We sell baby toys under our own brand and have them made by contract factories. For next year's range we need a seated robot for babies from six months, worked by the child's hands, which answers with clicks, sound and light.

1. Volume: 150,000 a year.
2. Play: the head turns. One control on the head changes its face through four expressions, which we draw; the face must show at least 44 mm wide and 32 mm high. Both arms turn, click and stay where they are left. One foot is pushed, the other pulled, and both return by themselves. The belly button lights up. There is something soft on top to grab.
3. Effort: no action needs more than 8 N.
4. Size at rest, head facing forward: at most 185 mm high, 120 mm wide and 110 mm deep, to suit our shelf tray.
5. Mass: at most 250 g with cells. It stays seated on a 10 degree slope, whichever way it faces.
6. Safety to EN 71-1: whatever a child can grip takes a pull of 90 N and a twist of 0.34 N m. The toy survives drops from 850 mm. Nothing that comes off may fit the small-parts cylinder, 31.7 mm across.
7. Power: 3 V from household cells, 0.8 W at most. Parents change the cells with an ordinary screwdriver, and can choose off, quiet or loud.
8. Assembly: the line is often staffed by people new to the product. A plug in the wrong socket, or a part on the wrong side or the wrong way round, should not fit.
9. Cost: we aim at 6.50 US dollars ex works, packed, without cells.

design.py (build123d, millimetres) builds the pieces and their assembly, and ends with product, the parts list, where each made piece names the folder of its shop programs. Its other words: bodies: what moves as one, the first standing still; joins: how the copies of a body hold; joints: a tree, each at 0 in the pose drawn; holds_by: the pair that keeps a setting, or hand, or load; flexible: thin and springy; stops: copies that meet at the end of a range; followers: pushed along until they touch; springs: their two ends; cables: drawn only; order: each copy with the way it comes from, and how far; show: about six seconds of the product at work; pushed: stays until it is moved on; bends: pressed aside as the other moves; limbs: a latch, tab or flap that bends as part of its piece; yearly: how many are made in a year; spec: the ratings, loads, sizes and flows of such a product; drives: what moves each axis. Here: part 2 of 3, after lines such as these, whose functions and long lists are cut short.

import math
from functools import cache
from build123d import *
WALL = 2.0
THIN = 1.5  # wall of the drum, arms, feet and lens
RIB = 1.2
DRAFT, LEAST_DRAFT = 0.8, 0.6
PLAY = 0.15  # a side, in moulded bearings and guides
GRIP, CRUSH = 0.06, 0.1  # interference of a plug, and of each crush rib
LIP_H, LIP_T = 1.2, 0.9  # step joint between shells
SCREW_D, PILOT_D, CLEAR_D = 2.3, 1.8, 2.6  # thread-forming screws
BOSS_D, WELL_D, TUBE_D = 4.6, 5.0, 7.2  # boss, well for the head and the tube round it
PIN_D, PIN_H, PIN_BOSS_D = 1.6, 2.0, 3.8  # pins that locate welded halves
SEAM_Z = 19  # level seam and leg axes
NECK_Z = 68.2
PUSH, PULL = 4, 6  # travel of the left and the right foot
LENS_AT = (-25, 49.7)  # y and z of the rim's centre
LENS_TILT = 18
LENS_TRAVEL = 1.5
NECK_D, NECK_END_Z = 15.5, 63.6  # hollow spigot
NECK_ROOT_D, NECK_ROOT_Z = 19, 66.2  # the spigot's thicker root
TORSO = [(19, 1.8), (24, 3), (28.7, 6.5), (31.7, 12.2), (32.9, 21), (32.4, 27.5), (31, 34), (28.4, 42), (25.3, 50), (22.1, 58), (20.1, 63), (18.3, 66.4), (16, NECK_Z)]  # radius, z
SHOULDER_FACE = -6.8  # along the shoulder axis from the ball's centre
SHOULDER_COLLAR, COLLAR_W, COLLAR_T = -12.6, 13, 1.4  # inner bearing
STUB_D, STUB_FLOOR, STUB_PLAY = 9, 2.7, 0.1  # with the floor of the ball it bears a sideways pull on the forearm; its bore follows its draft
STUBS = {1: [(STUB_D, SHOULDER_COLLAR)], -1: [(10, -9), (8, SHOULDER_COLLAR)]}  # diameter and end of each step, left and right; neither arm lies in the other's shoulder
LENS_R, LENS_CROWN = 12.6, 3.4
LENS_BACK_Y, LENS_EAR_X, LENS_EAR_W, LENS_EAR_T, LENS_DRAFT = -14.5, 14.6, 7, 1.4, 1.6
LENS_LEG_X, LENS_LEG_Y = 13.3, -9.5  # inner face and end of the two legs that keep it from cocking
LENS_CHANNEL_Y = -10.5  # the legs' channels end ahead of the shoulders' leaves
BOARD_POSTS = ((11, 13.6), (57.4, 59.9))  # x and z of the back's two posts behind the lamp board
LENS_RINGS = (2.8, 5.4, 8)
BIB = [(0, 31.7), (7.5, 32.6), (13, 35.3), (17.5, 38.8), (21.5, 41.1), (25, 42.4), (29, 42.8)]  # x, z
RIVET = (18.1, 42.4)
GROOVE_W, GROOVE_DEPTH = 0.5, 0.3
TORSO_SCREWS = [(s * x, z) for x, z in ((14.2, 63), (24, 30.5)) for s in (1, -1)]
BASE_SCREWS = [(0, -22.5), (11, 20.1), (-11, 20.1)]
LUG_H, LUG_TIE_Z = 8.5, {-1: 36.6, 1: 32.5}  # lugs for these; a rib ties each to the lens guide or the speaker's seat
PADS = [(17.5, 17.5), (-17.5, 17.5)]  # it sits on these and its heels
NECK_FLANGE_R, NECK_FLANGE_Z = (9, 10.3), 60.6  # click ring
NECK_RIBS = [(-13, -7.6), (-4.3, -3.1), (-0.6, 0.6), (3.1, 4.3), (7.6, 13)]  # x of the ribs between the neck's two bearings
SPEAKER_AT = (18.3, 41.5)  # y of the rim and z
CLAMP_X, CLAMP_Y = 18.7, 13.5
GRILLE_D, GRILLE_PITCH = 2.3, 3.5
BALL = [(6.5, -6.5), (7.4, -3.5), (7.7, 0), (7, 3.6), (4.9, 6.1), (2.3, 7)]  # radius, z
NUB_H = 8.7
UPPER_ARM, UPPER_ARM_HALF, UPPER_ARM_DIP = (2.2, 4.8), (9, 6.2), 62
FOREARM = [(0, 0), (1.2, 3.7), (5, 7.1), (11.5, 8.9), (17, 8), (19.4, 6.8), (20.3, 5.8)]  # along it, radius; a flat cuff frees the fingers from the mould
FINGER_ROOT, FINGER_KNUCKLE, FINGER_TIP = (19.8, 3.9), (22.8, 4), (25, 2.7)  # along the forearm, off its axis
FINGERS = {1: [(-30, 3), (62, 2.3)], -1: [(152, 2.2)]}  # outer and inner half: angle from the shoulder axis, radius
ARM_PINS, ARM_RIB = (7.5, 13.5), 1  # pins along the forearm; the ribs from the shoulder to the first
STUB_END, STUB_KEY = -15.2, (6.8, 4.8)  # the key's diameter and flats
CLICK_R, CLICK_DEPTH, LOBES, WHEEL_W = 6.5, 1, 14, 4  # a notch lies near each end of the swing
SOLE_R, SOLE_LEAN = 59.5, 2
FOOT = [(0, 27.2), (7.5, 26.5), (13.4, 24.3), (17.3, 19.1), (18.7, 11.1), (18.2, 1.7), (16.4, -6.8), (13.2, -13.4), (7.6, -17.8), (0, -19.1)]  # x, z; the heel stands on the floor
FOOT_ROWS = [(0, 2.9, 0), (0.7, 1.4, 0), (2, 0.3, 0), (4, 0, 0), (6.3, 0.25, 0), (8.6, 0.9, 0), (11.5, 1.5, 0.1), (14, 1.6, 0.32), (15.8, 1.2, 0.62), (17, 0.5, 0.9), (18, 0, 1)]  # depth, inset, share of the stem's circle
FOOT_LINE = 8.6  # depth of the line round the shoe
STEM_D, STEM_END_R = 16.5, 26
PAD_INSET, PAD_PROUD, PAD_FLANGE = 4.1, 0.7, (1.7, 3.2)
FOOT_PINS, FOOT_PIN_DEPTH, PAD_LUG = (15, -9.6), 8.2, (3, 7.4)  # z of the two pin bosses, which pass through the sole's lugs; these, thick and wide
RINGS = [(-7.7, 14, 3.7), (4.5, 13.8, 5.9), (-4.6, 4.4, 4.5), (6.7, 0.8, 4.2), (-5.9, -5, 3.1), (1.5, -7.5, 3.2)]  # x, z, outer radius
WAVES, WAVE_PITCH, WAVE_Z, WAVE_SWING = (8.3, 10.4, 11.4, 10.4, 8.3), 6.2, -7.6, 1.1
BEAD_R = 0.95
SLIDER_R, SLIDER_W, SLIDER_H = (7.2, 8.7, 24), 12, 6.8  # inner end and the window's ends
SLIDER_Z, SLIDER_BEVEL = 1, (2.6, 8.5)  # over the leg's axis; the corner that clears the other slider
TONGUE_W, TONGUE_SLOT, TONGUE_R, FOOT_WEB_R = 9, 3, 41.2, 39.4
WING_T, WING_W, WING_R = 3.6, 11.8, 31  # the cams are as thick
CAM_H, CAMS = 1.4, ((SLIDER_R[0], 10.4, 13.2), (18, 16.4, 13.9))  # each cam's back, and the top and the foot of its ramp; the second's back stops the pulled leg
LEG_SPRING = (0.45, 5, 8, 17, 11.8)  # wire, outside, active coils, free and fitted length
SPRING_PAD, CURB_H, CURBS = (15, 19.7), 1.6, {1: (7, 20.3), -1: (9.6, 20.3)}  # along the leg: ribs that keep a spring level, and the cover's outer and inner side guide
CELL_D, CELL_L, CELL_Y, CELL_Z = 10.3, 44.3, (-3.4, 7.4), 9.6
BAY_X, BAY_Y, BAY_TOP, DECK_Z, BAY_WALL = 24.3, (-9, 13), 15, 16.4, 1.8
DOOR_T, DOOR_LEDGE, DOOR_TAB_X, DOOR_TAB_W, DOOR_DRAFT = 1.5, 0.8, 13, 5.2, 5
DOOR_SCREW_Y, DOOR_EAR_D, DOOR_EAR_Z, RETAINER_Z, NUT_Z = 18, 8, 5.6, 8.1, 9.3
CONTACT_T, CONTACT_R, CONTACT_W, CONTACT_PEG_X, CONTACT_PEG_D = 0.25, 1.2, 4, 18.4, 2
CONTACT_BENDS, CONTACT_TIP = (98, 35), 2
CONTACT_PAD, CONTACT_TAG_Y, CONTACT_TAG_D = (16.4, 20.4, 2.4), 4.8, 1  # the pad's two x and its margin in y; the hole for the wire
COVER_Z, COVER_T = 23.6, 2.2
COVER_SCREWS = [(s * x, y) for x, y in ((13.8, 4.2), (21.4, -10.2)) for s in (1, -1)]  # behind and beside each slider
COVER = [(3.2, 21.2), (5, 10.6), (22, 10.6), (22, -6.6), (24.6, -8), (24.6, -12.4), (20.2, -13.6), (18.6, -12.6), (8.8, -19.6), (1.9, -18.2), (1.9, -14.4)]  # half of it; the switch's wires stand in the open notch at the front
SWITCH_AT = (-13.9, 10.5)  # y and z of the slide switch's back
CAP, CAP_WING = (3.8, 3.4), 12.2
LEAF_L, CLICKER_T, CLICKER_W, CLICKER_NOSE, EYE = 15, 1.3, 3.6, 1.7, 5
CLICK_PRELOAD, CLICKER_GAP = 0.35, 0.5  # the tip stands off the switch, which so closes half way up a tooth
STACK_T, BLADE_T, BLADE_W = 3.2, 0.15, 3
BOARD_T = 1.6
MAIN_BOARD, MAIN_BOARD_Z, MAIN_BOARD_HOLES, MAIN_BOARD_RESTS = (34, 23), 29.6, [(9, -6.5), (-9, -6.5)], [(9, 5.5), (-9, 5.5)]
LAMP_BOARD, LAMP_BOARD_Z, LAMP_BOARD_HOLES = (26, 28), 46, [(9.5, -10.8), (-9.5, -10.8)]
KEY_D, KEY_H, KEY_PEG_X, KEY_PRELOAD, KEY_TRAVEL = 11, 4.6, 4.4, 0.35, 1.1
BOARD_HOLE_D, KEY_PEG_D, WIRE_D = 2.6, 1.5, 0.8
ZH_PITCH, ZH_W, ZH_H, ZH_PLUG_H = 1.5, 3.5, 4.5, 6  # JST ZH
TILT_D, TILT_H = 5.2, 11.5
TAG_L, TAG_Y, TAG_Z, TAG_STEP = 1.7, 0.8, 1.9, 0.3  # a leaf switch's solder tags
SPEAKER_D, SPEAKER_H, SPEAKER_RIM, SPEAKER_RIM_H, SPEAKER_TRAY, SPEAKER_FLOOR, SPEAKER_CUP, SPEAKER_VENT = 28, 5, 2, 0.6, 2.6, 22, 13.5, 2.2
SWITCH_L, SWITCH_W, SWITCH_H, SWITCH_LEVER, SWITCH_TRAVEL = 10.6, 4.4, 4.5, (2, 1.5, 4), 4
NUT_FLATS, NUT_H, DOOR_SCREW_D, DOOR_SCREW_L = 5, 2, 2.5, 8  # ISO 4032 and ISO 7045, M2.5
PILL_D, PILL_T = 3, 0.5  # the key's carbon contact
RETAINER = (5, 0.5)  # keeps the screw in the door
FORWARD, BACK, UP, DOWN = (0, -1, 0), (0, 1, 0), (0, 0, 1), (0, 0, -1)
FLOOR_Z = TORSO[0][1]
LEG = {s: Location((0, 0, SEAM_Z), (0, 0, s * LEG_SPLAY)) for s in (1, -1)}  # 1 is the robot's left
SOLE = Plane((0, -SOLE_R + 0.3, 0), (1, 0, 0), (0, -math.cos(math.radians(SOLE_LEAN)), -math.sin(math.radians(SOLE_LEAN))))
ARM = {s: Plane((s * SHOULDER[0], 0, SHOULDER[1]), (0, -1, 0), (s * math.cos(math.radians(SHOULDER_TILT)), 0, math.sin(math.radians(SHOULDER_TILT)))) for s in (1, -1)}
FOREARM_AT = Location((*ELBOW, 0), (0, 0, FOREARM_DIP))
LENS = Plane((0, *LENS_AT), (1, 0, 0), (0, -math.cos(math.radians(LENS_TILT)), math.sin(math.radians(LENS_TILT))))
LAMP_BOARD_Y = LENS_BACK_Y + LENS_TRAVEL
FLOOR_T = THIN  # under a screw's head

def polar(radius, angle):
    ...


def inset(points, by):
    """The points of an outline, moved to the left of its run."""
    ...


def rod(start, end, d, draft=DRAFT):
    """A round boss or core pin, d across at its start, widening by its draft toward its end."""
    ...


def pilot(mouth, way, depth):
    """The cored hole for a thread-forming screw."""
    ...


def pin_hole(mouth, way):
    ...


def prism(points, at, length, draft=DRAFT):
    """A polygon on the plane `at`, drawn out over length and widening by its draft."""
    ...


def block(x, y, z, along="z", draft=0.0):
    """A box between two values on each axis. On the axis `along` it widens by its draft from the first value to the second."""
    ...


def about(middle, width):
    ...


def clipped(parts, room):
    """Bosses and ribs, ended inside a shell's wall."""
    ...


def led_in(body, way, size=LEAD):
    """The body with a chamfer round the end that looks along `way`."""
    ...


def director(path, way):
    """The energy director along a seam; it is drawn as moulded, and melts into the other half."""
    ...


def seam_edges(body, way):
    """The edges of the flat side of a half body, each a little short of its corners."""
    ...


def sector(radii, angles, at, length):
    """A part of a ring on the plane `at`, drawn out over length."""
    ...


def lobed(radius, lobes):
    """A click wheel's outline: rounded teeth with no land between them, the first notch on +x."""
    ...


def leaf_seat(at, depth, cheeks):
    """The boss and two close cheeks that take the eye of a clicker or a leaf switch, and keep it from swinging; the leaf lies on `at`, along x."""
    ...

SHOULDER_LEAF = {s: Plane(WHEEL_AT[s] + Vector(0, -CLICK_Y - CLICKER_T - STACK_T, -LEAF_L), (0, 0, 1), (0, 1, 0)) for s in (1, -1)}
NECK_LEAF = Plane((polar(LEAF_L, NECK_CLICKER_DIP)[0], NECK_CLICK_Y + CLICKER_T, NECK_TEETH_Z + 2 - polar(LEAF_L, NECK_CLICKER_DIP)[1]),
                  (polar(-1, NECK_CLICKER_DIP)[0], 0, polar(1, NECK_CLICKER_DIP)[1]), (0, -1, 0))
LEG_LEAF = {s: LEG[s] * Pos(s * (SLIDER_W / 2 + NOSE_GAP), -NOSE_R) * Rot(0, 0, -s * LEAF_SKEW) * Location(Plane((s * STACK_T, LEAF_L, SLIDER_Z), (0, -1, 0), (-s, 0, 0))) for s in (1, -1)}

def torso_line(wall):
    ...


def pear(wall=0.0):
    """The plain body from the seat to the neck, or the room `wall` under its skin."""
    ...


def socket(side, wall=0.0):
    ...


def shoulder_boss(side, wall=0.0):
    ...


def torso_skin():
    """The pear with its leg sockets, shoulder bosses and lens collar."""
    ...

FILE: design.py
def torso_room(wall):
    with BuildPart() as room:
        add([pear(wall), *(hollow(s, wall) for s in (1, -1) for hollow in (socket, shoulder_boss))])
    return room.part


def lens_section(grow, start, end, draft=-LENS_DRAFT):
    """The lens's skirt, its guide or its hollow: round as seen square to the lens, and running along y."""
    high = LENS_R * math.cos(math.radians(LENS_TILT))
    with BuildPart() as body:
        for y in (start, end):
            more = (LENS_AT[0] - y) * math.tan(math.radians(draft))
            with BuildSketch(Plane.XZ.offset(-y)):
                with Locations((0, LENS_AT[1])):
                    Ellipse(LENS_R + grow + more, high + grow + more)
        loft(ruled=True)
    return body.part


def seam_lip(outer, inner):
    """The band of the side seams that lies between two depths under the skin."""
    with BuildPart() as lip:
        with BuildSketch(Plane.XZ):
            with BuildLine():
                a, b = torso_line(outer), torso_line(inner)
                Spline(a[4:10])
                Spline(b[4:10])
                Line(a[4], b[4])
                Line(a[9], b[9])
            make_face()
            with Locations((0, 40)):
                Rectangle(80, 12 - 2 * outer, mode=Mode.INTERSECT)
            mirror(about=Plane.YZ)
        extrude(amount=LIP_H + (1 - outer) + 0.1)
    return lip.part


def base_lug(x, y):
    """A lug on a torso shell for a screw from below, cored from below."""
    s = math.copysign(1, y)
    with BuildPart() as lug:
        add(block(about(x, BOSS_D), (y - s * BOSS_D / 2, s * 34), (SEAM_Z - 1, SEAM_Z + LUG_H), "y", DRAFT) & pear(WALL / 2))
        add(block(about(x, THIN), (y - s * THIN, s * 34), (SEAM_Z + 1, LUG_TIE_Z[s]), "y", DRAFT) & pear(WALL / 2))
        split(bisect_by=Plane.XY.offset(SEAM_Z))
        add(block(about(x, BOSS_D - 2 * RIB), (y + s * BOSS_D / 2, s * (math.sqrt(29.9 ** 2 - x * x) - 0.7)), (SEAM_Z + LUG_H - THIN, SEAM_Z - 2), "z", 1.2), mode=Mode.SUBTRACT)
        add(pilot((x, y, SEAM_Z), UP, LUG_H - RIB), mode=Mode.SUBTRACT)
    return lug.part


def base_lip(outer, inner, height, side):
    """The step in the level seam, in front (side -1) or behind; it leaves the sockets free. The back's rebate runs out, so that the back slides on."""
    radius = TORSO[4][0] - 0.1
    return sector((radius - inner, radius - outer), about(side * 90, (14 if side < 0 else 184 if inner > WALL else 170) + 2 - 2 * outer), Plane.XY.offset(SEAM_Z - 1), height + 1)


def torso_half(side):
    """What both torso shells share; side is -1 for the front."""
    # the shoulder's inner bearing is boxed to the wall against a pull on the arm
    collar = block((0, -side * 16), about(0, COLLAR_W), (SHOULDER_COLLAR, SHOULDER_FACE), "x", LEAST_DRAFT)
    collar -= block((0, -side * 16), about(0, COLLAR_W - 2 * THIN), (SHOULDER_COLLAR + COLLAR_T, 0), "x", -LEAST_DRAFT)
    with BuildPart() as shell:
        add(torso_skin())
        add(torso_room(WALL), mode=Mode.SUBTRACT)
        split(bisect_by=Plane.XY.offset(SEAM_Z))
        split(bisect_by=Plane.XZ, keep=Keep.TOP if side < 0 else Keep.BOTTOM)
        # draft on the neck's and the shoulders' faces
        add(block(about(0, 40), (0, side * 20), (NECK_Z - 0.01, NECK_Z + 1), "y", LEAST_DRAFT), mode=Mode.SUBTRACT)
        add([ARM[s] * block((0, -side * 8), about(0, 16), (SHOULDER_FACE - 0.01, SHOULDER_FACE + 1), "x", LEAST_DRAFT) for s in (1, -1)], mode=Mode.SUBTRACT)
        # second bearings for the neck and the shoulders, and the ribs that carry them
        webs = [block(about(0, 40), (0, side * 20), (NECK_Z - WALL - 0.01, NECK_Z - WALL + 0.5), "y", LEAST_DRAFT)]
        webs += [ARM[s] * block((0, -side * 8), about(0, 16), about(SHOULDER_FACE - WALL * 0.9 + 0.2, 0.42), "x", LEAST_DRAFT) for s in (1, -1)]
        webs += [block(about(0, 40), (0, side * 20), (NECK_END_Z + PLAY, NECK_END_Z + PLAY + RIB - 0.1), "y", LEAST_DRAFT)]
        webs += [block(x, (0, side * 20), (NECK_END_Z + 0.7, NECK_Z - 0.7), "y", LEAST_DRAFT) for x in NECK_RIBS]
        webs += [ARM[s] * collar for s in (1, -1)]
        add(clipped(webs, torso_room(WALL / 2)))
        add([base_lug(x, y) for x, y in BASE_SCREWS if y * side > 0])
        for s in (1, -1):
            add([ARM[s] * rod((0, 0, BALL[0][1] + 0.5), (0, 0, end - 1), d + 2 * STUB_PLAY, -LEAST_DRAFT) for d, end in STUBS[s]], mode=Mode.SUBTRACT)
            add(LEG[s] * rod((0, -STEM_END_R, 0), (0, -40, 0), STEM_D + 2 * PLAY, 0), mode=Mode.SUBTRACT)
        add(rod((0, 0, NECK_END_Z - 1), (0, 0, NECK_Z + 1), NECK_D + 2 * PLAY, 0), mode=Mode.SUBTRACT)
        add(rod((0, 0, NECK_END_Z), (0, 0, NECK_Z + 1), NECK_ROOT_D + 2 * PLAY, 0) & block(about(0, 22), (0, side * 11), (NECK_ROOT_Z - 2 * PLAY, NECK_Z + 2), "y", -LEAST_DRAFT), mode=Mode.SUBTRACT)
        add(base_lip(WALL / 2 - 0.05, WALL + 0.3, LIP_H + 0.15, side), mode=Mode.SUBTRACT)
    return shell.part


def engraving():
    """The bib line and the two rivet rings."""
    line = [(-x, z) for x, z in BIB[:0:-1]] + BIB
    with BuildPart() as cut:
        with BuildSketch(Plane.XZ.offset(-1)):
            with BuildLine():
                edges = [inset(line, s * GROOVE_W / 2) for s in (1, -1)]
                for edge in edges:
                    Spline(edge)
                for k in (0, -1):
                    Line(edges[0][k], edges[1][k])
            make_face()
            with Locations(RIVET, (-RIVET[0], RIVET[1])):
                Ellipse(1.6, 2.1)
                Ellipse(1.6 - GROOVE_W * 0.8, 2.1 - GROOVE_W, mode=Mode.SUBTRACT)
        extrude(amount=40)
        add(pear(GROOVE_DEPTH), mode=Mode.SUBTRACT)
    return cut.part


def make_front_torso():
    stop_y = LENS_BACK_Y - LENS_EAR_T
    lamp_holes = [(x, LAMP_BOARD_Z + z) for x, z in LAMP_BOARD_HOLES]
    with BuildPart() as shell:
        add(torso_half(-1))
        add(engraving(), mode=Mode.SUBTRACT)
        add(seam_lip(WALL / 2 - 0.05, WALL + 0.4), mode=Mode.SUBTRACT)
        inside = [lens_section(PLAY + RIB + 0.5, stop_y, -32, LENS_DRAFT)]  # guide for the lens, channels for its legs, and bosses
        inside += [block((s * LENS_LEG_X, s * (LENS_EAR_X + 0.1 + RIB)), (LENS_CHANNEL_Y, -30), about(LENS_AT[1], LENS_EAR_W + 0.2 + 2 * RIB), "y", LEAST_DRAFT) for s in (1, -1)]
        inside += [rod((x, 0, z), (x, -34, z), BOSS_D) for x, z in TORSO_SCREWS]
        inside += [rod((x, LAMP_BOARD_Y, z), (x, -34, z), BOSS_D) for x, z in lamp_holes]
        inside += [block(about(x + s * 1.6, RIB), (LAMP_BOARD_Y, -34), (LAMP_BOARD_Z - LAMP_BOARD[1] / 2, z), "y", LEAST_DRAFT) for x, z in lamp_holes for s in (1, -1)]  # heels that set the board upright
        inside += [part for s in (1, -1) for part in leaf_seat(SHOULDER_LEAF[s], 14, STACK_T + 1)]
        add(clipped(inside, torso_room(WALL / 2)))
        add(lens_section(PLAY, stop_y + 1, -34), mode=Mode.SUBTRACT)
        add([block((s * (LENS_LEG_X - 1), s * (LENS_EAR_X + 0.1)), (stop_y, LENS_LEG_Y + LENS_TRAVEL + 0.5), about(LENS_AT[1], LENS_EAR_W + 0.2), "y", LEAST_DRAFT) for s in (1, -1)], mode=Mode.SUBTRACT)
        holes = [((x, 0, z), 9) for x, z in TORSO_SCREWS] + [((x, LAMP_BOARD_Y, z), 11) for x, z in lamp_holes] + [(SHOULDER_LEAF[s].origin, 7) for s in (1, -1)]
        add([pilot(at, FORWARD, depth) for at, depth in holes], mode=Mode.SUBTRACT)
    return shell.part


def grille():
    return [(GRILLE_PITCH * (i + j / 2), SPEAKER_AT[1] + GRILLE_PITCH * j * math.sqrt(3) / 2) for i in range(-3, 4) for j in range(-3, 4) if abs(i + j) <= 3]


def make_rear_torso():
    rim_y, z0 = SPEAKER_AT
    with BuildPart() as shell:
        add(torso_half(1))
        add(seam_lip(WALL / 2 + 0.05, WALL / 2 + 0.05 + LIP_T))
        seat = rod((0, rim_y - 0.9, z0), (0, 34, z0), SPEAKER_D + 2.4) - rod((0, rim_y - 1, z0), (0, rim_y, z0), SPEAKER_D + 0.3, 0) - rod((0, rim_y - 1, z0), (0, 35, z0), SPEAKER_D - 2.2, -DRAFT)
        inside = [seat, *(rod((x, 0, z), (x, 34, z), TUBE_D, LEAST_DRAFT) for x, z in TORSO_SCREWS), *(rod((s * CLAMP_X, CLAMP_Y, z0), (s * CLAMP_X, 34, z0), BOSS_D) for s in (1, -1))]
        inside += leaf_seat(NECK_LEAF, 10, CLICKER_T - 0.1)
        inside += [block(about(0, 2 * RIB), (NECK_FLANGE_R[0] + 0.2, 22), (NECK_FLANGE_Z, NECK_END_Z + 0.7), "y", DRAFT)]  # the neck's stop
        inside += [block([s * x for x in BOARD_POSTS[0]], (LAMP_BOARD_Y + BOARD_T + 0.05, 22), BOARD_POSTS[1], "y", LEAST_DRAFT) for s in (1, -1)]  # they take a push on the lens
        add(clipped(inside, torso_room(WALL / 2)))
        for x, z in TORSO_SCREWS:
            add([rod((x, FLOOR_T, z), (x, 34, z), WELL_D, LEAST_DRAFT), rod((x, 0, z), (x, FLOOR_T, z), CLEAR_D, 0)], mode=Mode.SUBTRACT)
        add([pilot(at, BACK, 6.3) for at in (NECK_LEAF.origin, (CLAMP_X, CLAMP_Y, z0), (-CLAMP_X, CLAMP_Y, z0))], mode=Mode.SUBTRACT)
        add([rod((x, 34, z), (x, rim_y, z), GRILLE_D - 0.2, LEAST_DRAFT) for x, z in grille()], mode=Mode.SUBTRACT)
    return shell.part


def lens_dome(wall=0.0):
    edge, crown = LENS_R + 0.3, LENS_CROWN - wall
    radius = (edge ** 2 + (LENS_CROWN - 0.5) ** 2) / (2 * (LENS_CROWN - 0.5)) - wall
    height = lambda r: crown - radius + math.sqrt(radius ** 2 - r * r)
    with BuildPart() as dome:
        with BuildSketch(Plane.YZ):
            with BuildLine():
                stops = [0, *([] if wall else [r + s * 0.45 for r in LENS_RINGS for s in (-1, 1)]), edge + 4]
                for k, (a, b) in enumerate(zip(stops, stops[1:])):  # faint ridges
                    ThreePointArc((a, height(a)), ((a + b) / 2, height((a + b) / 2) + 0.12 * (k % 2)), (b, height(b)))
                Polyline((edge + 4, height(edge + 4)), (edge + 4, -18), (0, -18), (0, crown))
            make_face()
        revolve(axis=Axis.Z)
    return LENS * dome.part


def make_lens():
    z = LENS_AT[1]
    with BuildPart() as lens:
        add(lens_section(0, LENS_BACK_Y, -34) & lens_dome())
        add(block(about(0, 2 * LENS_EAR_X), (LENS_BACK_Y, LENS_BACK_Y - LENS_EAR_T), about(z, LENS_EAR_W), "y"))  # ears, and legs that run beside the lamp board
        add([block((s * LENS_LEG_X, s * LENS_EAR_X), (LENS_BACK_Y, LENS_LEG_Y), about(z, LENS_EAR_W), "y", -LEAST_DRAFT) for s in (1, -1)])
        add(lens_section(-THIN, LENS_BACK_Y + 1, -34) & lens_dome(THIN), mode=Mode.SUBTRACT)
        add(rod((0, LAMP_BOARD_Y - KEY_H + KEY_PRELOAD, z), (0, -34, z), 2.4) & lens_dome(THIN / 2))  # presses the key
    return lens.part


def make_key():
    """A silicone dome, moulded onto its carbon pill; its skirt is the belly button's spring."""
    r, pill = KEY_D / 2, KEY_PRELOAD + KEY_TRAVEL + PILL_T
    with BuildPart() as key:
        with BuildSketch(Plane.XZ):
            Polygon((0, pill), (1.6, pill), (1.7, 2.7), (3.3, 0.6), (3.35, 0), (r, 0), (r, 1), (3.8, 1), (2.3, 3), (2.2, KEY_H), (0, KEY_H), align=None)
        revolve(axis=Axis.Z)
        add([rod((s * KEY_PEG_X, 0, -BOARD_T), (s * KEY_PEG_X, 0, 0), 1.5, 0) for s in (1, -1)])
    return key.part


def make_pill():
    with BuildPart() as pill:
        with BuildSketch(Plane.XY.offset(KEY_PRELOAD + KEY_TRAVEL)):
            Circle(PILL_D / 2)
        extrude(amount=PILL_T)
    return pill.part


def make_speaker_clamp():
    """A ring that bears on the speaker's rim, with two ears; z runs from the bosses toward the rim."""
    reach = SPEAKER_AT[0] - SPEAKER_RIM_H - 0.5 - CLAMP_Y
    with BuildPart() as clamp:
        with BuildSketch():
            Circle(SPEAKER_D / 2 + 0.4)
            SlotCenterToCenter(2 * CLAMP_X, 6)
            fillet([v for v in vertices() if abs(v.X) < CLAMP_X - 1], 2)
            with GridLocations(2 * CLAMP_X, 0, 2, 1):
                Circle(CLEAR_D / 2, mode=Mode.SUBTRACT)
        extrude(amount=-FLOOR_T)
        add(rod((0, 0, reach), (0, 0, 0), SPEAKER_D - 0.4, 1))
        add(rod((0, 0, -FLOOR_T), (0, 0, reach), SPEAKER_D - 3.4, 1), mode=Mode.SUBTRACT)
    return clamp.part


def make_clicker():
    """A tapered leaf with a square eye and a round nose; it lies on z = 0 along x."""
    with BuildPart() as clicker:
        with BuildSketch():
            RectangleRounded(EYE, EYE, 0.8)
            with Locations((LEAF_L / 2, 0)):
                SlotCenterToCenter(LEAF_L, CLICKER_W)
            Circle(CLEAR_D / 2, mode=Mode.SUBTRACT)
        extrude(amount=CLICKER_T)
        with BuildSketch(Plane.XZ):
            Polygon((-EYE, 0), (EYE / 2, 0), (LEAF_L - 2, CLICKER_GAP), (LEAF_L + 2, CLICKER_GAP), (LEAF_L + 2, CLICKER_T), (-EYE, CLICKER_T), align=None)
        extrude(amount=EYE, both=True, mode=Mode.INTERSECT)
        with Locations((LEAF_L, 0, CLICKER_T)):
            Cone(1.5, 0.3, CLICKER_NOSE, align=(Align.CENTER, Align.CENTER, Align.MIN))
        fillet(clicker.edges().group_by(Axis.Z)[-1], 0.5)
    return clicker.part


# ======== Arms

def ball_body(half, wall):
    """The shoulder ball's outer (1) or inner (-1) half, or the room in it."""
    line = inset(BALL, wall)
    middle = line[2][0]
    with BuildPart() as ball:
        with BuildSketch(Plane((0, 0, 0), (-1, -0.6, 0), (-0.6, 1, 0))):
            with BuildLine():
                side = [(middle, 0), *line[3:]] if half > 0 else [(middle, 0), line[1], (line[0][0] + wall * 0.2, BALL[0][1] + wall)]
                Spline(side, tangents=((-0.03, half), (-1, 0.2) if half > 0 else (-0.4, -1)), tangent_scalars=(1, 1))
                if half > 0 and not wall:
                    Spline(side[-1], (1.7, NUB_H - 0.4), (0, NUB_H), tangents=((-0.2, 1), (-1, 0)), tangent_scalars=(1, 1))
                    Polyline((0, NUB_H), (0, 0), side[0])
                else:
                    Polyline(side[-1], (0, side[-1][1]), (0, 0), side[0])
            make_face()
        revolve(axis=Axis.Z)
    return ball.part


def forearm_body(half, wall):
    line = inset(FOREARM, -wall)
    line[0], line[-1] = (wall, 0), (FOREARM[-1][0] - wall, line[-1][1])
    with BuildPart() as egg:
        with BuildSketch():
            with BuildLine():
                Spline(line, tangents=((0, 1), (0.6, -0.8)), tangent_scalars=(1, 1))
                Polyline(line[-1], (line[-1][0] + 0.15, 0), line[0])
            make_face()
        revolve(axis=Axis((0, 0, 0), (half, 0, 0)), revolution_arc=180)
    return FOREARM_AT * egg.part


def upper_arm_body(half, wall):
    with BuildPart() as egg:
        with BuildSketch():
            Ellipse(UPPER_ARM_HALF[0] - wall, UPPER_ARM_HALF[1] - wall)
            split(bisect_by=Plane.XZ, keep=Keep.BOTTOM)
        revolve(axis=Axis((0, 0, 0), (half, 0, 0)), revolution_arc=180)
    return Location((*UPPER_ARM, 0), (0, 0, UPPER_ARM_DIP)) * egg.part


def finger_line(angle):
    """Root, knuckle and tip of a finger, in the forearm's frame."""
    across, up = polar(1, 90 - angle)
    return [Vector(u, r * across, r * up) for u, r in (FINGER_ROOT, FINGER_KNUCKLE, FINGER_TIP)]


def finger(angle, radius):
    """A plump finger that curls toward the palm's middle."""
    path = Edge.make_three_point_arc(*[Vector(u, r) for u, r in (FINGER_ROOT, FINGER_KNUCKLE, FINGER_TIP)])
    with BuildPart() as part:
        with BuildSketch(Plane(path @ 0, (0, 0, 1), path % 0)):
            Circle(radius)
        sweep(path=path)
        for k in (0, 1):
            add(Solid.make_sphere(radius, Plane(path @ k, (0, 0, 1), (path % k) * (2 * k - 1)), 0, 90))
    return FOREARM_AT * Rot(90 - angle, 0, 0) * part.part


@cache
def arm_body(half, wall=0.0):
    with BuildPart() as body:
        for bulb in (ball_body, upper_arm_body, forearm_body):
            add(bulb(half, wall))
    return body.part


def make_arm_half(half, side=1):
    """half is 1 for the outer and -1 for the inner one, which has the stub; side is 1 for the left arm."""
    pins = [(FOREARM_AT * Pos(u, 0)).position for u in ARM_PINS]
    with BuildPart() as arm:
        add(arm_body(half))
        add([finger(*f) & block((0, 40), (0, 30), (0, half * 12)) for f in FINGERS[half]])
        add(arm_body(half, THIN), mode=Mode.SUBTRACT)
        add([rod(at, at + Vector(0, 0, half * 10), PIN_BOSS_D) & forearm_body(half, THIN / 2) for at in pins])
        spine = Rot(0, 0, math.degrees(math.atan2(pins[0].Y, pins[0].X)))
        add((spine * block((-9, pins[0].length), about(0, ARM_RIB), (0, half * 10), "z", LEAST_DRAFT)) & arm_body(half, THIN / 2))
        add((spine * block(about(0, ARM_RIB), about(0, 18), (0, half * 10), "z", LEAST_DRAFT)) & ball_body(half, THIN / 2))
        if half > 0:
            add([pin_hole(at, UP) for at in pins], mode=Mode.SUBTRACT)
        else:
            add([rod(at + Vector(0, 0, PIN_H), at, PIN_D - 0.2, 3) for at in pins])
            add([rod((0, 0, BALL[0][1] + 0.5), (0, 0, end - PLAY), d, -LEAST_DRAFT) for d, end in STUBS[side]])
            add([director(seam, UP) for seam in seam_edges(arm_body(half, THIN / 2), UP)])
            add([led_in(stub_key(0), DOWN), rod((0, 0, 0), (0, 0, BALL[0][1] + 0.5), BOSS_D)])
            add(ball_body(half, THIN / 2) & block(about(0, 18), about(0, 18), (BALL[0][1], BALL[0][1] + STUB_FLOOR)))
            add(pilot((0, 0, STUB_END), UP, -STUB_END), mode=Mode.SUBTRACT)
        if side < 0:
            mirror(about=Plane.XZ, mode=Mode.REPLACE)
    return arm.part


def stub_key(grow):
    """The stub's end with two flats, or its socket in the wheel; either way round is right."""
    with BuildPart() as key:
        with BuildSketch(Plane.XY.offset(STUB_END)):
            Circle(STUB_KEY[0] / 2 + grow)
            Rectangle(STUB_KEY[1] + 2 * grow, STUB_D, mode=Mode.INTERSECT)
        extrude(amount=SHOULDER_COLLAR - PLAY - STUB_END + grow)
    return key.part

def make_shoulder_wheel():
    """It keeps the arm in and carries the clicks only: the helmet ends the swing, at the forearm."""
    with BuildPart() as wheel:
        with BuildSketch(Plane.XY.offset(SHOULDER_COLLAR - PLAY)):
            add(lobed(CLICK_R, LOBES))
            Circle(CLEAR_D / 2, mode=Mode.SUBTRACT)
        extrude(amount=-WHEEL_W)
        add(stub_key(0.05), mode=Mode.SUBTRACT)
    return wheel.part


# ======== Legs

def foot_line(by=0.0, round_share=0.0, stem=STEM_D / 2):
    """Half of the foot's outline, from toe to heel, set in by `by` and drawn toward the stem's circle."""
    line = inset([(-FOOT[1][0], FOOT[1][1]), *FOOT, (-FOOT[-2][0], FOOT[-2][1])], -by)[1:-1]
    return [Vector(p) * (1 - round_share) + Vector(p).normalized() * stem * round_share for p in line]


def foot_wire(line, at):
    """The outline of a half foot, closed along the seam."""
    curve = Edge.make_spline(line, [Vector(1, 0) * (line[1] - line[0]).length, Vector(-1, 0) * (line[-1] - line[-2]).length], parameters=list(range(len(line))), scale=False)
    return at * Wire([curve, Edge.make_line(line[-1], line[0])])


def foot_slab(by, front, back):
    """The half outline, set in by `by`, between two depths behind the sole's rim."""
    return Solid.extrude(Face(foot_wire(foot_line(by), SOLE.offset(-front))), SOLE.z_dir * (front - back))


@cache
def foot_body(wall=0.0):
    """Half of the shoe with its stem, or of the room inside it."""
    rows = FOOT_ROWS
    if wall:
        rows = [(wall * 0.9, 1.1 + wall * 1.1, 0), (4, wall, 0), (6.3, 0.25 + wall, 0)] + [(depth - wall * min(0.2 + share * 2, 0.9), by + wall, share) for depth, by, share in FOOT_ROWS[5:]]
    wires = [foot_wire(foot_line(by, share, STEM_D / 2 + 0.3 - wall * 0.9), SOLE.offset(-depth)) for depth, by, share in rows]
    with BuildPart() as body:
        add(Solid.make_loft(wires))
        add(rod((0, -STEM_END_R - wall, 0), (0, -SOLE_R + 15, 0), STEM_D - 2 * wall, 0) & block((0, 20), (0, -SOLE_R), about(0, 40)))
    return body.part


def make_foot_half(side):
    """side is 1 for the half on the robot's left, which has the pins."""
    pins = [SOLE.from_local_coords((0, z, -FOOT_PIN_DEPTH)) for z in FOOT_PINS]
    back = PAD_FLANGE[1] + 0.2
    layer = lambda front, back, draft: SOLE * block((-0.5, 22), about(5, 60), (-front, -back), "x", draft)  # between two depths behind the rim
    with BuildPart() as foot:
        add(foot_body())
        add(foot_body(THIN) & layer(PAD_FLANGE[0] - 0.2, SOLE_R, -LEAST_DRAFT), mode=Mode.SUBTRACT)
        add([layer(-1, 0.01, LEAST_DRAFT), block((0, 10), (-STEM_END_R - 0.01, -STEM_END_R + 1), about(0, 20), "x", LEAST_DRAFT)], mode=Mode.SUBTRACT)  # draft on the rim and the stem's end
        add(foot_slab(-1, *about(FOOT_LINE, GROOVE_W)) - foot_slab(FOOT_ROWS[5][1] + GROOVE_DEPTH, 0, 12), mode=Mode.SUBTRACT)
        # the wall behind the sole with two ribs, the web that holds the slider, and pin bosses
        inside = [layer(back, back + RIB, LEAST_DRAFT), *(SOLE * block((-0.5, 22), about(z, ARM_RIB), (-back - 0.6, -20), "x", LEAST_DRAFT) for z in FOOT_PINS)]
        inside += [block((0, 10), about(-STEM_END_R - THIN + 0.2, 0.42), about(0, 20), "x", LEAST_DRAFT)]
        inside += [block((0, 12), (-FOOT_WEB_R, -FOOT_WEB_R - RIB), about(0, 20), "x", LEAST_DRAFT)]
        add(clipped(inside, foot_body(THIN / 2)))
        add([SOLE * block(about(0, PAD_LUG[0] + 0.2), about(z, PAD_LUG[1] + 0.2), (0.5 - back, -FOOT_PIN_DEPTH - PAD_LUG[1] / 2 - 0.2)) for z in FOOT_PINS], mode=Mode.SUBTRACT)
        add(clipped([rod(at, at + Vector(20, 0, 0), PIN_BOSS_D) for at in pins], foot_body(THIN / 2)))
        add(foot_slab(PAD_INSET - 0.1, -2, PAD_FLANGE[0] + 0.5), mode=Mode.SUBTRACT)
        add(block((TONGUE_W / 2 + 0.05, -1), (-STEM_END_R + 1, -TONGUE_R), about(SLIDER_Z, SLIDER_H + 0.05), "x", LEAST_DRAFT), mode=Mode.SUBTRACT)
        if side > 0:
            add([rod(at - Vector(PIN_H, 0, 0), at, PIN_D - 0.2, 3) for at in pins])
            seams = [edge for edge in seam_edges(foot_body(THIN / 2), (1, 0, 0)) if abs((edge @ 0.5).Z) > STEM_D / 2 - 1]
            seams += [SOLE * Edge.make_line(*((0, z + s * (PAD_LUG[1] / 2 + 0.5), -back - RIB / 2) for z, s in zip(FOOT_PINS, (-1, 1))))]
            add([director(seam, (-1, 0, 0)) for seam in seams])
        else:
            add([pin_hole(at, (1, 0, 0)) for at in pins], mode=Mode.SUBTRACT)
            mirror(about=Plane.YZ, mode=Mode.REPLACE)
    return foot.part


def pad_outline(by):
    half = foot_line(by)
    with BuildSketch() as outline:
        with BuildLine():
            add(foot_wire(half, Plane.XY).edges().filter_by(GeomType.LINE, reverse=True))
            mirror(about=Plane.YZ)
        make_face()
    return outline.sketch


def make_sole(pattern):
    """A soft pad with a flange and two lugs, drawn on the plane of the foot's rim; it carries "rings" or "waves"."""
    with BuildPart() as sole:
        extrude(Pos(0, 0, -PAD_FLANGE[0]) * pad_outline(PAD_INSET), amount=PAD_FLANGE[0] + PAD_PROUD, dir=(0, 0, 1))
        fillet(sole.edges().group_by(Axis.Z)[-1], 0.6)
        extrude(Pos(0, 0, -PAD_FLANGE[0]) * pad_outline(PAD_INSET - 1.7), amount=PAD_FLANGE[1] - PAD_FLANGE[0], dir=(0, 0, -1))
        with BuildSketch(Plane.YZ):
            for z in FOOT_PINS:
                with Locations((z, -FOOT_PIN_DEPTH)):
                    Circle(PAD_LUG[1] / 2)
                    Rectangle(PAD_LUG[1], FOOT_PIN_DEPTH - PAD_FLANGE[1], align=(Align.CENTER, Align.MIN))
                    Circle(PIN_BOSS_D / 2 + 0.1, mode=Mode.SUBTRACT)
        extrude(amount=PAD_LUG[0] / 2, both=True)
        if pattern == "rings":
            for x, y, r in RINGS:
                with Locations((x, y, PAD_PROUD - 0.1)):
                    Torus(r - BEAD_R, BEAD_R)
        else:
            for k, half in enumerate(WAVES):
                y = WAVE_Z + k * WAVE_PITCH
                path = Edge.make_spline([Vector(f * half, y + s * WAVE_SWING, PAD_PROUD - 0.1) for f, s in ((-1, -0.6), (-0.58, 1), (0, -1), (0.58, 1), (1, -0.6))])
                with BuildSketch(Plane(path @ 0, (0, 0, -1), path % 0)):
                    Circle(BEAD_R)
                sweep(path=path)
                add([Solid.make_sphere(BEAD_R, Plane(path @ end, (0, 0, -1), (path % end) * (2 * end - 1)), 0, 90) for end in (0, 1)])
    return sole.part


def make_slider():
    """A deep frame round the leg spring, with cams on its outer side, and a long winged tongue that the foot's halves close on."""
    end, near, far = SLIDER_R
    side, face, high = SLIDER_W / 2, STEM_END_R - 0.05, SLIDER_H / 2
    frame = [(side, -end), (-SLIDER_BEVEL[0], -end), (-side, -SLIDER_BEVEL[1]), (-side, -face), (side, -face)]
    with BuildPart() as slider:
        add(prism(frame, Plane.XY, high, -LEAST_DRAFT))
        add(led_in(block(about(0, TONGUE_W), (-far, -TONGUE_R), (0, high), "z", -LEAST_DRAFT), UP, 0.4))
        add(block(about(0, LEG_SPRING[1] + 2 * PLAY), (-near, -far), (0, high), "z", LEAST_DRAFT), mode=Mode.SUBTRACT)
        add(block(about(0, TONGUE_SLOT), (-STEM_END_R - THIN, 2.5 - TONGUE_R), (0, high), "z", LEAST_DRAFT), mode=Mode.SUBTRACT)
        with BuildSketch():
            for back, top, foot in CAMS:
                cam = [(side - 1, -back), (side - 1, -foot), (side, -foot), (side + CAM_H, -top), (side + CAM_H, -back)]
                Polygon(*(cam if back < foot else cam[::-1]), align=None)
            with Locations(*[(s * (WING_W / 2 - 1), -STEM_END_R - THIN - 0.08) for s in (1, -1)]):
                RectangleRounded(2, WING_R - STEM_END_R - THIN, 0.3, align=(Align.CENTER, Align.MAX))
        extrude(amount=WING_T / 2)
        mirror(about=Plane.XY)
    return slider.part


def make_coil_spring(sizes):
    wire, outside, _, _, fitted = sizes
    with BuildPart() as spring:
        with BuildSketch():
            Circle(outside / 2)
            Circle(outside / 2 - wire, mode=Mode.SUBTRACT)
        extrude(amount=fitted)
    return spring.part


# ======== Base inside or from below

def door_cutter(grow):
    """The door's outline with its ear, narrowing upward."""
    with BuildPart() as cutter:
        with BuildSketch():
            more = DOOR_LEDGE + grow + (FLOOR_Z + DOOR_T) * math.tan(math.radians(DOOR_DRAFT))
            with Locations((0, sum(BAY_Y) / 2)):
                RectangleRounded(2 * (BAY_X + more), BAY_Y[1] - BAY_Y[0] + 2 * more, 2.2)
            with Locations((0, DOOR_SCREW_Y - 3)):
                SlotCenterToCenter(6, DOOR_EAR_D + 2 * (more - DOOR_LEDGE), rotation=90)
        extrude(amount=10, taper=DOOR_DRAFT)
    return cutter.part


def door_ear(grow, front):
    """The part of the door that is thick enough to sink the screw's head."""
    return door_cutter(grow) & block(about(0, DOOR_EAR_D + 1), (front, 30), (0, DOOR_EAR_Z))


def bay():
    with BuildPart() as room:
        with BuildSketch(Plane.XY.offset(BAY_TOP)):
            with Locations((0, sum(BAY_Y) / 2)):
                RectangleRounded(2 * BAY_X - 0.2, BAY_Y[1] - BAY_Y[0] - 0.2, 1.4)
        extrude(amount=-BAY_TOP, taper=-LEAST_DRAFT)
    return room.part


def base_openings():
    """What the mould's lower half forms: the bay, the door's seat and the screw wells."""
    return [bay(), door_cutter(PLAY) - pear(DOOR_T + 0.05), door_ear(PLAY, BAY_Y[1] - 1), *(rod((x, y, SEAM_Z - FLOOR_T), (x, y, 0), WELL_D, LEAST_DRAFT) for x, y in BASE_SCREWS)]


def leg_guide(side):
    """Ribs under a slider, the post in its window that seats the spring, and its stop; side 1 is the pushed leg."""
    _, near, far = SLIDER_R
    deck, floor, top = DECK_Z - SEAM_Z, -SEAM_Z, COVER_Z - SEAM_Z - 0.2
    rib = lambda across, along, z=deck: block([side * x for x in across], [-r for r in along], (z, floor), "z", LEAST_DRAFT)
    post = lambda along: led_in(rib(about(0, LEG_SPRING[1] - 0.1), along, top), UP)
    parts = [rib(about(0, RIB), SPRING_PAD, SLIDER_Z - LEG_SPRING[1] / 2 - 0.2)]
    if side > 0:
        stop = STEM_END_R - PUSH
        parts += [rib(about(0, RIB + 0.2), (10, stop - 0.6)), rib(about(0, SLIDER_W), (stop - RIB, stop - 0.03)), post((near + 0.08, far - LEG_SPRING[4] - 0.03))]
    else:
        stop, edge = CAMS[1][0] + PULL, SLIDER_W / 2 + 0.2
        parts += [rib(about(0, RIB + 0.2), (10, far - 1)), rib((-edge, edge + 1), (far - 0.5, far + 0.7)), post((near + LEG_SPRING[4] + 0.03, far - 0.08)),
                  rib((edge, edge + 5.5), (stop + 0.04, STEM_END_R - 0.25), top), rib((edge + 2.9, edge + 5.2), (stop - 2, stop + 1), top - 0.2)]  # the stop is tied to the cover's boss
    return [LEG[side] * part for part in parts]


def leaf_pocket(at):
    """A leaf switch stands on edge between two low lips and two cheeks, whose crush ribs keep it from swinging."""
    up = -1 if (at * Pos(0, 1)).position.Z < at.position.Z else 1
    ends, sides, floor = about(0, EYE + 2.4), (-1.2, STACK_T + 1.2), -up * (SEAM_Z + SLIDER_Z - DECK_Z + 0.2)
    with BuildPart() as pocket:
        add(block(ends, (floor, -up * (BLADE_W / 2 + 0.15)), sides))
        add(block(about(0, EYE + 0.2), about(0, EYE), (-0.1, STACK_T + 0.1)), mode=Mode.SUBTRACT)
        add([block(ends, (up * 1.2, floor), z, "y", LEAST_DRAFT) for z in ((sides[0], -0.14), (STACK_T + 0.14, sides[1]))])
        add([rod((s * 1.9, floor, z), (s * 1.9, up * 0.7, z), 1, 0) for s in (1, -1) for z in (CRUSH - 0.5, STACK_T - CRUSH + 0.5)])
    return at * pocket.part


def make_base():
    switch_y, switch_z = SWITCH_AT
    floor_top, nut_top = FLOOR_Z + WALL, NUT_Z + NUT_H + 1
    with BuildPart() as base:
        add(torso_skin())
        add(torso_room(WALL), mode=Mode.SUBTRACT)
        split(bisect_by=Plane.XY.offset(SEAM_Z), keep=Keep.BOTTOM)
        lanes = [block(about(x, BOSS_D + 1), (0, 40), (0, 30)) for x, y in BASE_SCREWS if y > 0]  # for the back's lugs
        add([base_lip(WALL / 2 + 0.05, WALL / 2 + 0.05 + LIP_T, LIP_H, side) - lanes for side in (1, -1)])
        inside = [block(about(0, 2 * (BAY_X + BAY_WALL)), (BAY_Y[0] - BAY_WALL, BAY_Y[1] + BAY_WALL), (DECK_Z, 0), "z", LEAST_DRAFT)]
        inside += [rod((x, y, SEAM_Z), (x, y, 0), TUBE_D, LEAST_DRAFT) for x, y in BASE_SCREWS]
        roof = DOOR_EAR_Z + BAY_WALL
        inside += [rod((0, DOOR_SCREW_Y, roof), (0, DOOR_SCREW_Y, 0), DOOR_EAR_D + 3.2), block(about(0, DOOR_EAR_D + 3), (BAY_Y[1], DOOR_SCREW_Y), (roof, 0), "z", DRAFT),
                   rod((0, DOOR_SCREW_Y, nut_top), (0, DOOR_SCREW_Y, roof), NUT_FLATS + 2 * WALL)]
        inside += [block(about(0, CAP_WING + SWITCH_TRAVEL + 2.2), about(switch_y, SWITCH_W + 2.5), (switch_z - SWITCH_H, 0), "z", DRAFT),
                   block(about(0, SWITCH_L + 2.5), about(switch_y, SWITCH_W + 2.4), (switch_z - 1.5, switch_z - SWITCH_H), "z", DRAFT)]
        inside += leg_guide(1) + leg_guide(-1) + [rod((x, y, COVER_Z), (x, y, DECK_Z if y > BAY_Y[0] else 0), BOSS_D) for x, y in COVER_SCREWS]
        add(clipped(inside, pear(WALL / 2)))
        add([leaf_pocket(LEG_LEAF[s]) for s in (1, -1)])
        add([led_in(rod((s * CONTACT_PEG_X, y, DECK_Z + 2.6), (s * CONTACT_PEG_X, y, DECK_Z), CONTACT_PEG_D - 0.1, 1), UP) for s in (1, -1) for y in CELL_Y])
        add([rod((x, y, 0), (x, y, FLOOR_Z + 2.6), 3.4, 5) - pear(WALL / 2) for x, y in PADS])
        for opening in base_openings():
            add(opening, mode=Mode.SUBTRACT)
        add(base_passages(), mode=Mode.SUBTRACT)
        add([pilot((x, y, COVER_Z), DOWN, 6) for x, y in COVER_SCREWS], mode=Mode.SUBTRACT)
        add([rod((x, y, SEAM_Z - 2), (x, y, SEAM_Z), CLEAR_D, 0) for x, y in BASE_SCREWS], mode=Mode.SUBTRACT)
        bores = [(RETAINER[0] + 0.3, RETAINER_Z, DOOR_EAR_Z - 1), (DOOR_SCREW_D + 0.3, RETAINER_Z, NUT_Z)]
        add([rod((0, DOOR_SCREW_Y, start), (0, DOOR_SCREW_Y, end), size, LEAST_DRAFT) for size, start, end in bores], mode=Mode.SUBTRACT)
        hexagon = [polar((NUT_FLATS + 0.1) / math.sqrt(3), 60 * k) for k in range(6)]  # keeps the door's nut from turning
        add(prism(hexagon, Plane((0, DOOR_SCREW_Y, NUT_Z)), nut_top - NUT_Z, LEAST_DRAFT), mode=Mode.SUBTRACT)
        add(prism(hexagon, Plane((0, DOOR_SCREW_Y, nut_top - 0.7)), 0.8, 30), mode=Mode.SUBTRACT)
        for z, flare in (((switch_z - SWITCH_H, switch_z), 0), ((switch_z - 2.1, switch_z - 1.45), 30)):
            add(block(about(0, SWITCH_L + 0.2), about(switch_y, SWITCH_W + 0.2), z, "z", flare), mode=Mode.SUBTRACT)
        with BuildSketch(Plane.XY.offset(floor_top)):
            with Locations((0, switch_y)):
                RectangleRounded(CAP_WING + SWITCH_TRAVEL + 0.3, CAP[1] + 0.3, 0.65)
        extrude(amount=switch_z - floor_top, taper=-LEAST_DRAFT, mode=Mode.SUBTRACT)
        add(block(about(0, CAP[0] + SWITCH_TRAVEL + 0.3), about(switch_y, CAP[1] + 0.3), (0, floor_top)), mode=Mode.SUBTRACT)
        add([LEG[s] * rod((0, -STEM_END_R - 0.5, 0), (0, -40, 0), STEM_D + 2 * PLAY, 0) for s in (1, -1)], mode=Mode.SUBTRACT)
    return base.part


def base_passages():
    """Windows in the bay's roof for the contacts, and notches in its front wall for the door's tabs."""
    windows = [block((s * 21.3, s * (BAY_X - 0.4)), about(y, CONTACT_W + 0.4), (BAY_TOP - 0.5, DECK_Z + 0.1)) for s in (1, -1) for y in CELL_Y]
    notches = [block(about(s * DOOR_TAB_X, DOOR_TAB_W + 0.4), (BAY_Y[0] - BAY_WALL - 0.8, BAY_Y[0] + 0.2), (FLOOR_Z + WALL, DECK_Z + 0.1), "z", LEAST_DRAFT) for s in (1, -1)]
    return windows + notches


def make_door():
    edge, floor_top = BAY_Y[0] - DOOR_LEDGE, FLOOR_Z + WALL
    with BuildPart() as door:
        add(door_cutter(0) - pear(DOOR_T))
        add(door_ear(0, BAY_Y[1] + 1.7))
        add(pear(), mode=Mode.INTERSECT)
        for s in (1, -1):
            add(block(about(s * DOOR_TAB_X, DOOR_TAB_W + 0.4), (edge - 1, BAY_Y[0] + 0.05), (0, floor_top)), mode=Mode.SUBTRACT)  # frees the tab's underside
            add(block(about(s * DOOR_TAB_X, DOOR_TAB_W), (BAY_Y[0] + 0.05, BAY_Y[0] + 1.5), (FLOOR_Z + 1, floor_top + 1.4)))
            add(block(about(s * DOOR_TAB_X, DOOR_TAB_W), (edge - 1.6, BAY_Y[0] + 1.5), (floor_top + 0.1, floor_top + 1.4)))
            add(block(about(s * DOOR_TAB_X / 2, RIB), (BAY_Y[0] + 2, BAY_Y[1] - 2), (FLOOR_Z + 1, CELL_Z - CELL_D / 2 - 0.15)))  # ribs under the cells
        add(rod((0, DOOR_SCREW_Y, DOOR_EAR_Z - FLOOR_T), (0, DOOR_SCREW_Y, 0), 2 * DOOR_SCREW_D + 0.4), mode=Mode.SUBTRACT)
        add(rod((0, DOOR_SCREW_Y, 0), (0, DOOR_SCREW_Y, DOOR_EAR_Z), DOOR_SCREW_D + 0.2, 0), mode=Mode.SUBTRACT)
    return door.part


def make_guide_cover():
    top, (switch_y, switch_z) = COVER_Z + COVER_T, SWITCH_AT
    edge, level = SLIDER_W / 2 + PLAY, COVER_Z - SEAM_Z
    with BuildPart() as cover:
        with BuildSketch(Plane.XY.offset(COVER_Z)):
            Polygon(*COVER[::-1], *((-x, y) for x, y in COVER), align=None)
            fillet(vertices(), 0.8)
            with Locations(*COVER_SCREWS):
                Circle(CLEAR_D / 2, mode=Mode.SUBTRACT)
        extrude(amount=COVER_T)
        for s in (1, -1):  # side guides for each slider, and a rib over its spring
            add([LEG[s] * led_in(block((s * t * edge, s * t * (edge + THIN)), [-r for r in along], (level - CURB_H, level)), DOWN, 0.3) for t, along in CURBS.items()])
            add(LEG[s] * block(about(0, RIB), [-r for r in SPRING_PAD], (SLIDER_Z + LEG_SPRING[1] / 2 + 0.2, level)))
            add(block((s * (COVER[-1][0] + 0.3), s * (COVER[-1][0] + 0.3 + RIB)), (switch_y - 1.4, switch_y - 4), (switch_z + 0.05, COVER_Z), "z", LEAST_DRAFT))  # holds the slide switch down
        for (x, y), rest in zip(MAIN_BOARD_HOLES, MAIN_BOARD_RESTS):  # posts for the main board
            add([rod((x, y, MAIN_BOARD_Z), (x, y, top), BOSS_D), rod((*rest, MAIN_BOARD_Z), (*rest, top), 2.2)])
            add(pilot((x, y, MAIN_BOARD_Z), DOWN, MAIN_BOARD_Z - COVER_Z), mode=Mode.SUBTRACT)
        tubes = [(s * CONTACT_PEG_X, y, DECK_Z + CONTACT_T + 0.03, CONTACT_PEG_D + 0.05) for s in (1, -1) for y in CELL_Y] + [(0, DOOR_SCREW_Y, NUT_Z + NUT_H + 0.1, DOOR_SCREW_D + 0.1)]
        for x, y, foot, bore in tubes:  # they hold the contacts and the door's nut down
            add(rod((x, y, foot), (x, y, COVER_Z), bore + 2.1, LEAST_DRAFT))
            add(rod((x, y, COVER_Z), (x, y, foot), bore, LEAST_DRAFT), mode=Mode.SUBTRACT)
    return cover.part


def make_switch_cap():
    """Loose on the switch's lever, whose middle is the origin of x and y; its wings keep it in the base."""
    floor_top, (lever_x, lever_y, lever_h) = FLOOR_Z + WALL, SWITCH_LEVER
    face = SWITCH_AT[1] - SWITCH_H
    with BuildPart() as cap:
        with BuildSketch(Plane.XY.offset(floor_top + 0.05)):
            RectangleRounded(CAP_WING, CAP[1], 0.5)
        extrude(amount=RIB)
        with BuildSketch(Plane.XY.offset(floor_top + 0.05)):
            RectangleRounded(*CAP, 0.5)
        extrude(amount=face - floor_top - 0.15)
        with BuildSketch(Plane.XY.offset(floor_top + 0.05)):
            RectangleRounded(*CAP, 0.5)
        extrude(amount=-WALL - 0.9, taper=2)
        add(block(about(0, lever_x + 0.1), about(0, lever_y + 0.1), (face - lever_h - 0.05, face), "z", LEAST_DRAFT), mode=Mode.SUBTRACT)
    return cap.part


def contact_leaf():
    """Where the leaf's first bend starts, and the length from there to its knee, which touches the cell's end."""
    (down, _), both = CONTACT_BENDS, 2 * CONTACT_R + CONTACT_T
    out, drop = polar(1, down - 90)
    length = (DECK_Z - CONTACT_R - both * drop - CELL_Z) / out
    return CELL_L / 2 + CONTACT_R + CONTACT_T - both * out + length * drop, length


def contact_plan(bridge):
    """The y of the leaves, of the pad's two edges, and the holes."""
    pitch, margin = CELL_Y[1] - CELL_Y[0], CONTACT_PAD[2]
    leaves = about(0, pitch) if bridge else (0,)
    holes = [(CONTACT_PEG_X, y, CONTACT_PEG_D + 0.1) for y in leaves] + ([] if bridge else [(CONTACT_PEG_X, CONTACT_TAG_Y, CONTACT_TAG_D)])
    return leaves, (leaves[0] - margin - 0.6, (leaves[-1] + margin + 0.6) if bridge else CONTACT_TAG_Y + 1.4), holes


def make_contact(bridge):
    """A pad on the bay's roof with a spring leaf for one cell, or for both."""
    (down, back), (start, length), (leaves, edges, holes) = CONTACT_BENDS, contact_leaf(), contact_plan(bridge)
    with BuildPart() as contact:
        with BuildSketch(Plane.XY.offset(DECK_Z)):
            Polygon((CONTACT_PAD[0], edges[0]), (CONTACT_PAD[1], edges[0]), (CONTACT_PAD[1], edges[1]), (CONTACT_PAD[0], edges[1]), align=None)
            for x, y, d in holes:
                with Locations((x, y)):
                    Circle(d / 2, mode=Mode.SUBTRACT)
        extrude(amount=CONTACT_T)
        for y in leaves:
            with BuildSketch(Plane.XZ.offset(-y)):
                with BuildLine():
                    ends = []
                    for up in (0, CONTACT_T):
                        flat = Line((CONTACT_PAD[1], DECK_Z + up), (start, DECK_Z + up))
                        bend = JernArc(flat @ 1, (1, 0), CONTACT_R + up, -down)
                        leaf = PolarLine(bend @ 1, length, -down)
                        knee = JernArc(leaf @ 1, leaf % 1, CONTACT_R + CONTACT_T - up, back)
                        ends.append((flat @ 0, PolarLine(knee @ 1, CONTACT_TIP, back - down) @ 1))
                    for a, b in zip(*ends):
                        Line(a, b)
                make_face()
            extrude(amount=CONTACT_W / 2, both=True)
    return contact.part


# ======== Boards

def bare_board(size, holes):
    with BuildPart() as blank:
        with BuildSketch():
            Rectangle(*size)
            for x, y, d in holes:
                with Locations((x, y)):
                    Circle(d / 2, mode=Mode.SUBTRACT)
        extrude(amount=BOARD_T)
    return blank.part


def make_main_board():
    return bare_board(MAIN_BOARD, [(x, y, BOARD_HOLE_D) for x, y in MAIN_BOARD_HOLES])


def make_lamp_board():
    return bare_board(LAMP_BOARD, [(x, y, BOARD_HOLE_D) for x, y in LAMP_BOARD_HOLES] + [(s * KEY_PEG_X, LENS_AT[1] - LAMP_BOARD_Z, KEY_PEG_D + 0.1) for s in (1, -1)])


# ======== Bought parts

def make_screw(length, d=SCREW_D, head=(4.4, 1.9), point=1.8):
    """A pan-head screw with a cross recess."""
    (head_d, head_h), r = head, d / 2
    with BuildPart() as screw:
        with BuildSketch(Plane.XZ):
            Polygon((0, -length), (max(r - point / 2, 0.25), -length), (r, point - length), (r, 0), (head_d / 2, 0), (head_d / 2, head_h * 0.55), (head_d / 3, head_h), (0, head_h), align=None)
        revolve(axis=Axis.Z)
        with Locations((0, 0, head_h)):
            Box(d, 0.6, 2, mode=Mode.SUBTRACT)
            Box(0.6, d, 2, mode=Mode.SUBTRACT)
    return screw.part


def make_nut():
    with BuildPart() as nut:
        with BuildSketch():
            RegularPolygon(NUT_FLATS / 2, 6, major_radius=False)
            Circle(DOOR_SCREW_D / 2, mode=Mode.SUBTRACT)
        extrude(amount=NUT_H)
        add(led_in(led_in(rod((0, 0, 0), (0, 0, NUT_H), NUT_FLATS + 1, 0), UP), DOWN), mode=Mode.INTERSECT)
    return nut.part


def make_retainer():
    with BuildPart() as washer:
        with BuildSketch():
            Circle(RETAINER[0] / 2)
            Circle((DOOR_SCREW_D - GRIP) / 2, mode=Mode.SUBTRACT)
        extrude(amount=RETAINER[1])
    return washer.part


def make_cell():
    with BuildPart() as cell:
        Cylinder(CELL_D / 2, CELL_L - 1.2, align=(Align.CENTER, Align.CENTER, Align.MIN))
        chamfer(cell.edges().filter_by(GeomType.CIRCLE), 0.45)
        Cylinder(1.85, CELL_L, align=(Align.CENTER, Align.CENTER, Align.MIN))
    return cell.part


def make_leaf_switch():
    """The insulating stack with the fixed leaf and both solder tags; it lies on z = 0 along x."""
    with BuildPart() as switch:
        with BuildSketch():
            Rectangle(EYE, EYE)
            Circle(CLEAR_D / 2, mode=Mode.SUBTRACT)
        extrude(amount=STACK_T)
        add(block((EYE / 2, LEAF_L), about(0, BLADE_W), (1.55, 1.55 + BLADE_T)))
        add(rod((LEAF_L - 1.2, 0, 1.6), (LEAF_L - 1.2, 0, 1.85), 1.4, 0))
        add([block((-EYE / 2, -EYE / 2 - TAG_L), about(s * TAG_Y, 1.1), about(TAG_Z + s * TAG_STEP, BLADE_T)) for s in (1, -1)])
    return switch.part


def make_leaf_blade():
    with BuildPart() as blade:
        add(block((EYE / 2, LEAF_L + 1.4), about(0, BLADE_W), (2.15, 2.15 + BLADE_T)))
        with BuildSketch(Plane.XZ):  # the dimple that the cam meets
            with BuildLine():
                for under in (0, BLADE_T):
                    ThreePointArc((LEAF_L - 1.35 + under, 2.3), (LEAF_L, STACK_T - under), (LEAF_L + 1.35 - under, 2.3))
                for s in (1, -1):
                    Line((LEAF_L + s * 1.35, 2.3), (LEAF_L + s * (1.35 - BLADE_T), 2.3))
            make_face()
        extrude(amount=BLADE_W / 2, both=True)
    return blade.part


def make_socket(ways):
    length = ZH_PITCH * (ways + 1)
    with BuildPart() as housing:
        Box(length, ZH_W, ZH_H, align=(Align.CENTER, Align.CENTER, Align.MIN))
        add(block(about(0, length - 1), about(0, ZH_W - 1), (1.2, ZH_H)), mode=Mode.SUBTRACT)
        add(block(about(0, 2), (0, ZH_W), (2, ZH_H)), mode=Mode.SUBTRACT)  # keyway
    return housing.part


def make_plug(ways):
    length = ZH_PITCH * (ways + 1)
    with BuildPart() as housing:
        add(block(about(0, length - 1 + GRIP), about(0, ZH_W - 1 + GRIP), (1.2, ZH_PLUG_H)))
        add(block(about(0, length), about(0, ZH_W - 0.4), (ZH_H + 0.3, ZH_PLUG_H)))
        add(block(about(0, 1.8), (0, ZH_W / 2), (2.2, ZH_PLUG_H)))  # key
    return housing.part


def make_tilt_switch():
    with BuildPart() as can:
        Cylinder(TILT_D / 2, TILT_H, align=(Align.CENTER, Align.CENTER, Align.MIN))
        fillet(can.edges().group_by(Axis.Z)[-1], 0.8)
    return can.part


def make_speaker_basket():
    a, b, g = SPEAKER_D / 2 - SPEAKER_RIM - 0.8, SPEAKER_FLOOR / 2, -SPEAKER_RIM_H
    with BuildPart() as basket:
        with BuildSketch(Plane.XZ):
            with BuildLine():
                Polyline((0, -SPEAKER_TRAY), (b, -SPEAKER_TRAY), (a, g), (SPEAKER_D / 2, g), (SPEAKER_D / 2, g - 0.5), (a + 0.5, g - 0.5), (b + 0.4, -SPEAKER_TRAY - 0.5), (0, -SPEAKER_TRAY - 0.5), close=True)
            make_face()
        revolve(axis=Axis.Z)
        with PolarLocations((SPEAKER_CUP + SPEAKER_FLOOR) / 4, 6):
            Cylinder(SPEAKER_VENT / 2, 100, mode=Mode.SUBTRACT)
        with Locations((0, 0, -SPEAKER_H)):
            Cylinder(SPEAKER_CUP / 2, SPEAKER_H - SPEAKER_TRAY, align=(Align.CENTER, Align.CENTER, Align.MIN))  # the magnet in its cup
        fillet(basket.edges().group_by(Axis.Z)[0], 0.5)
    return basket.part
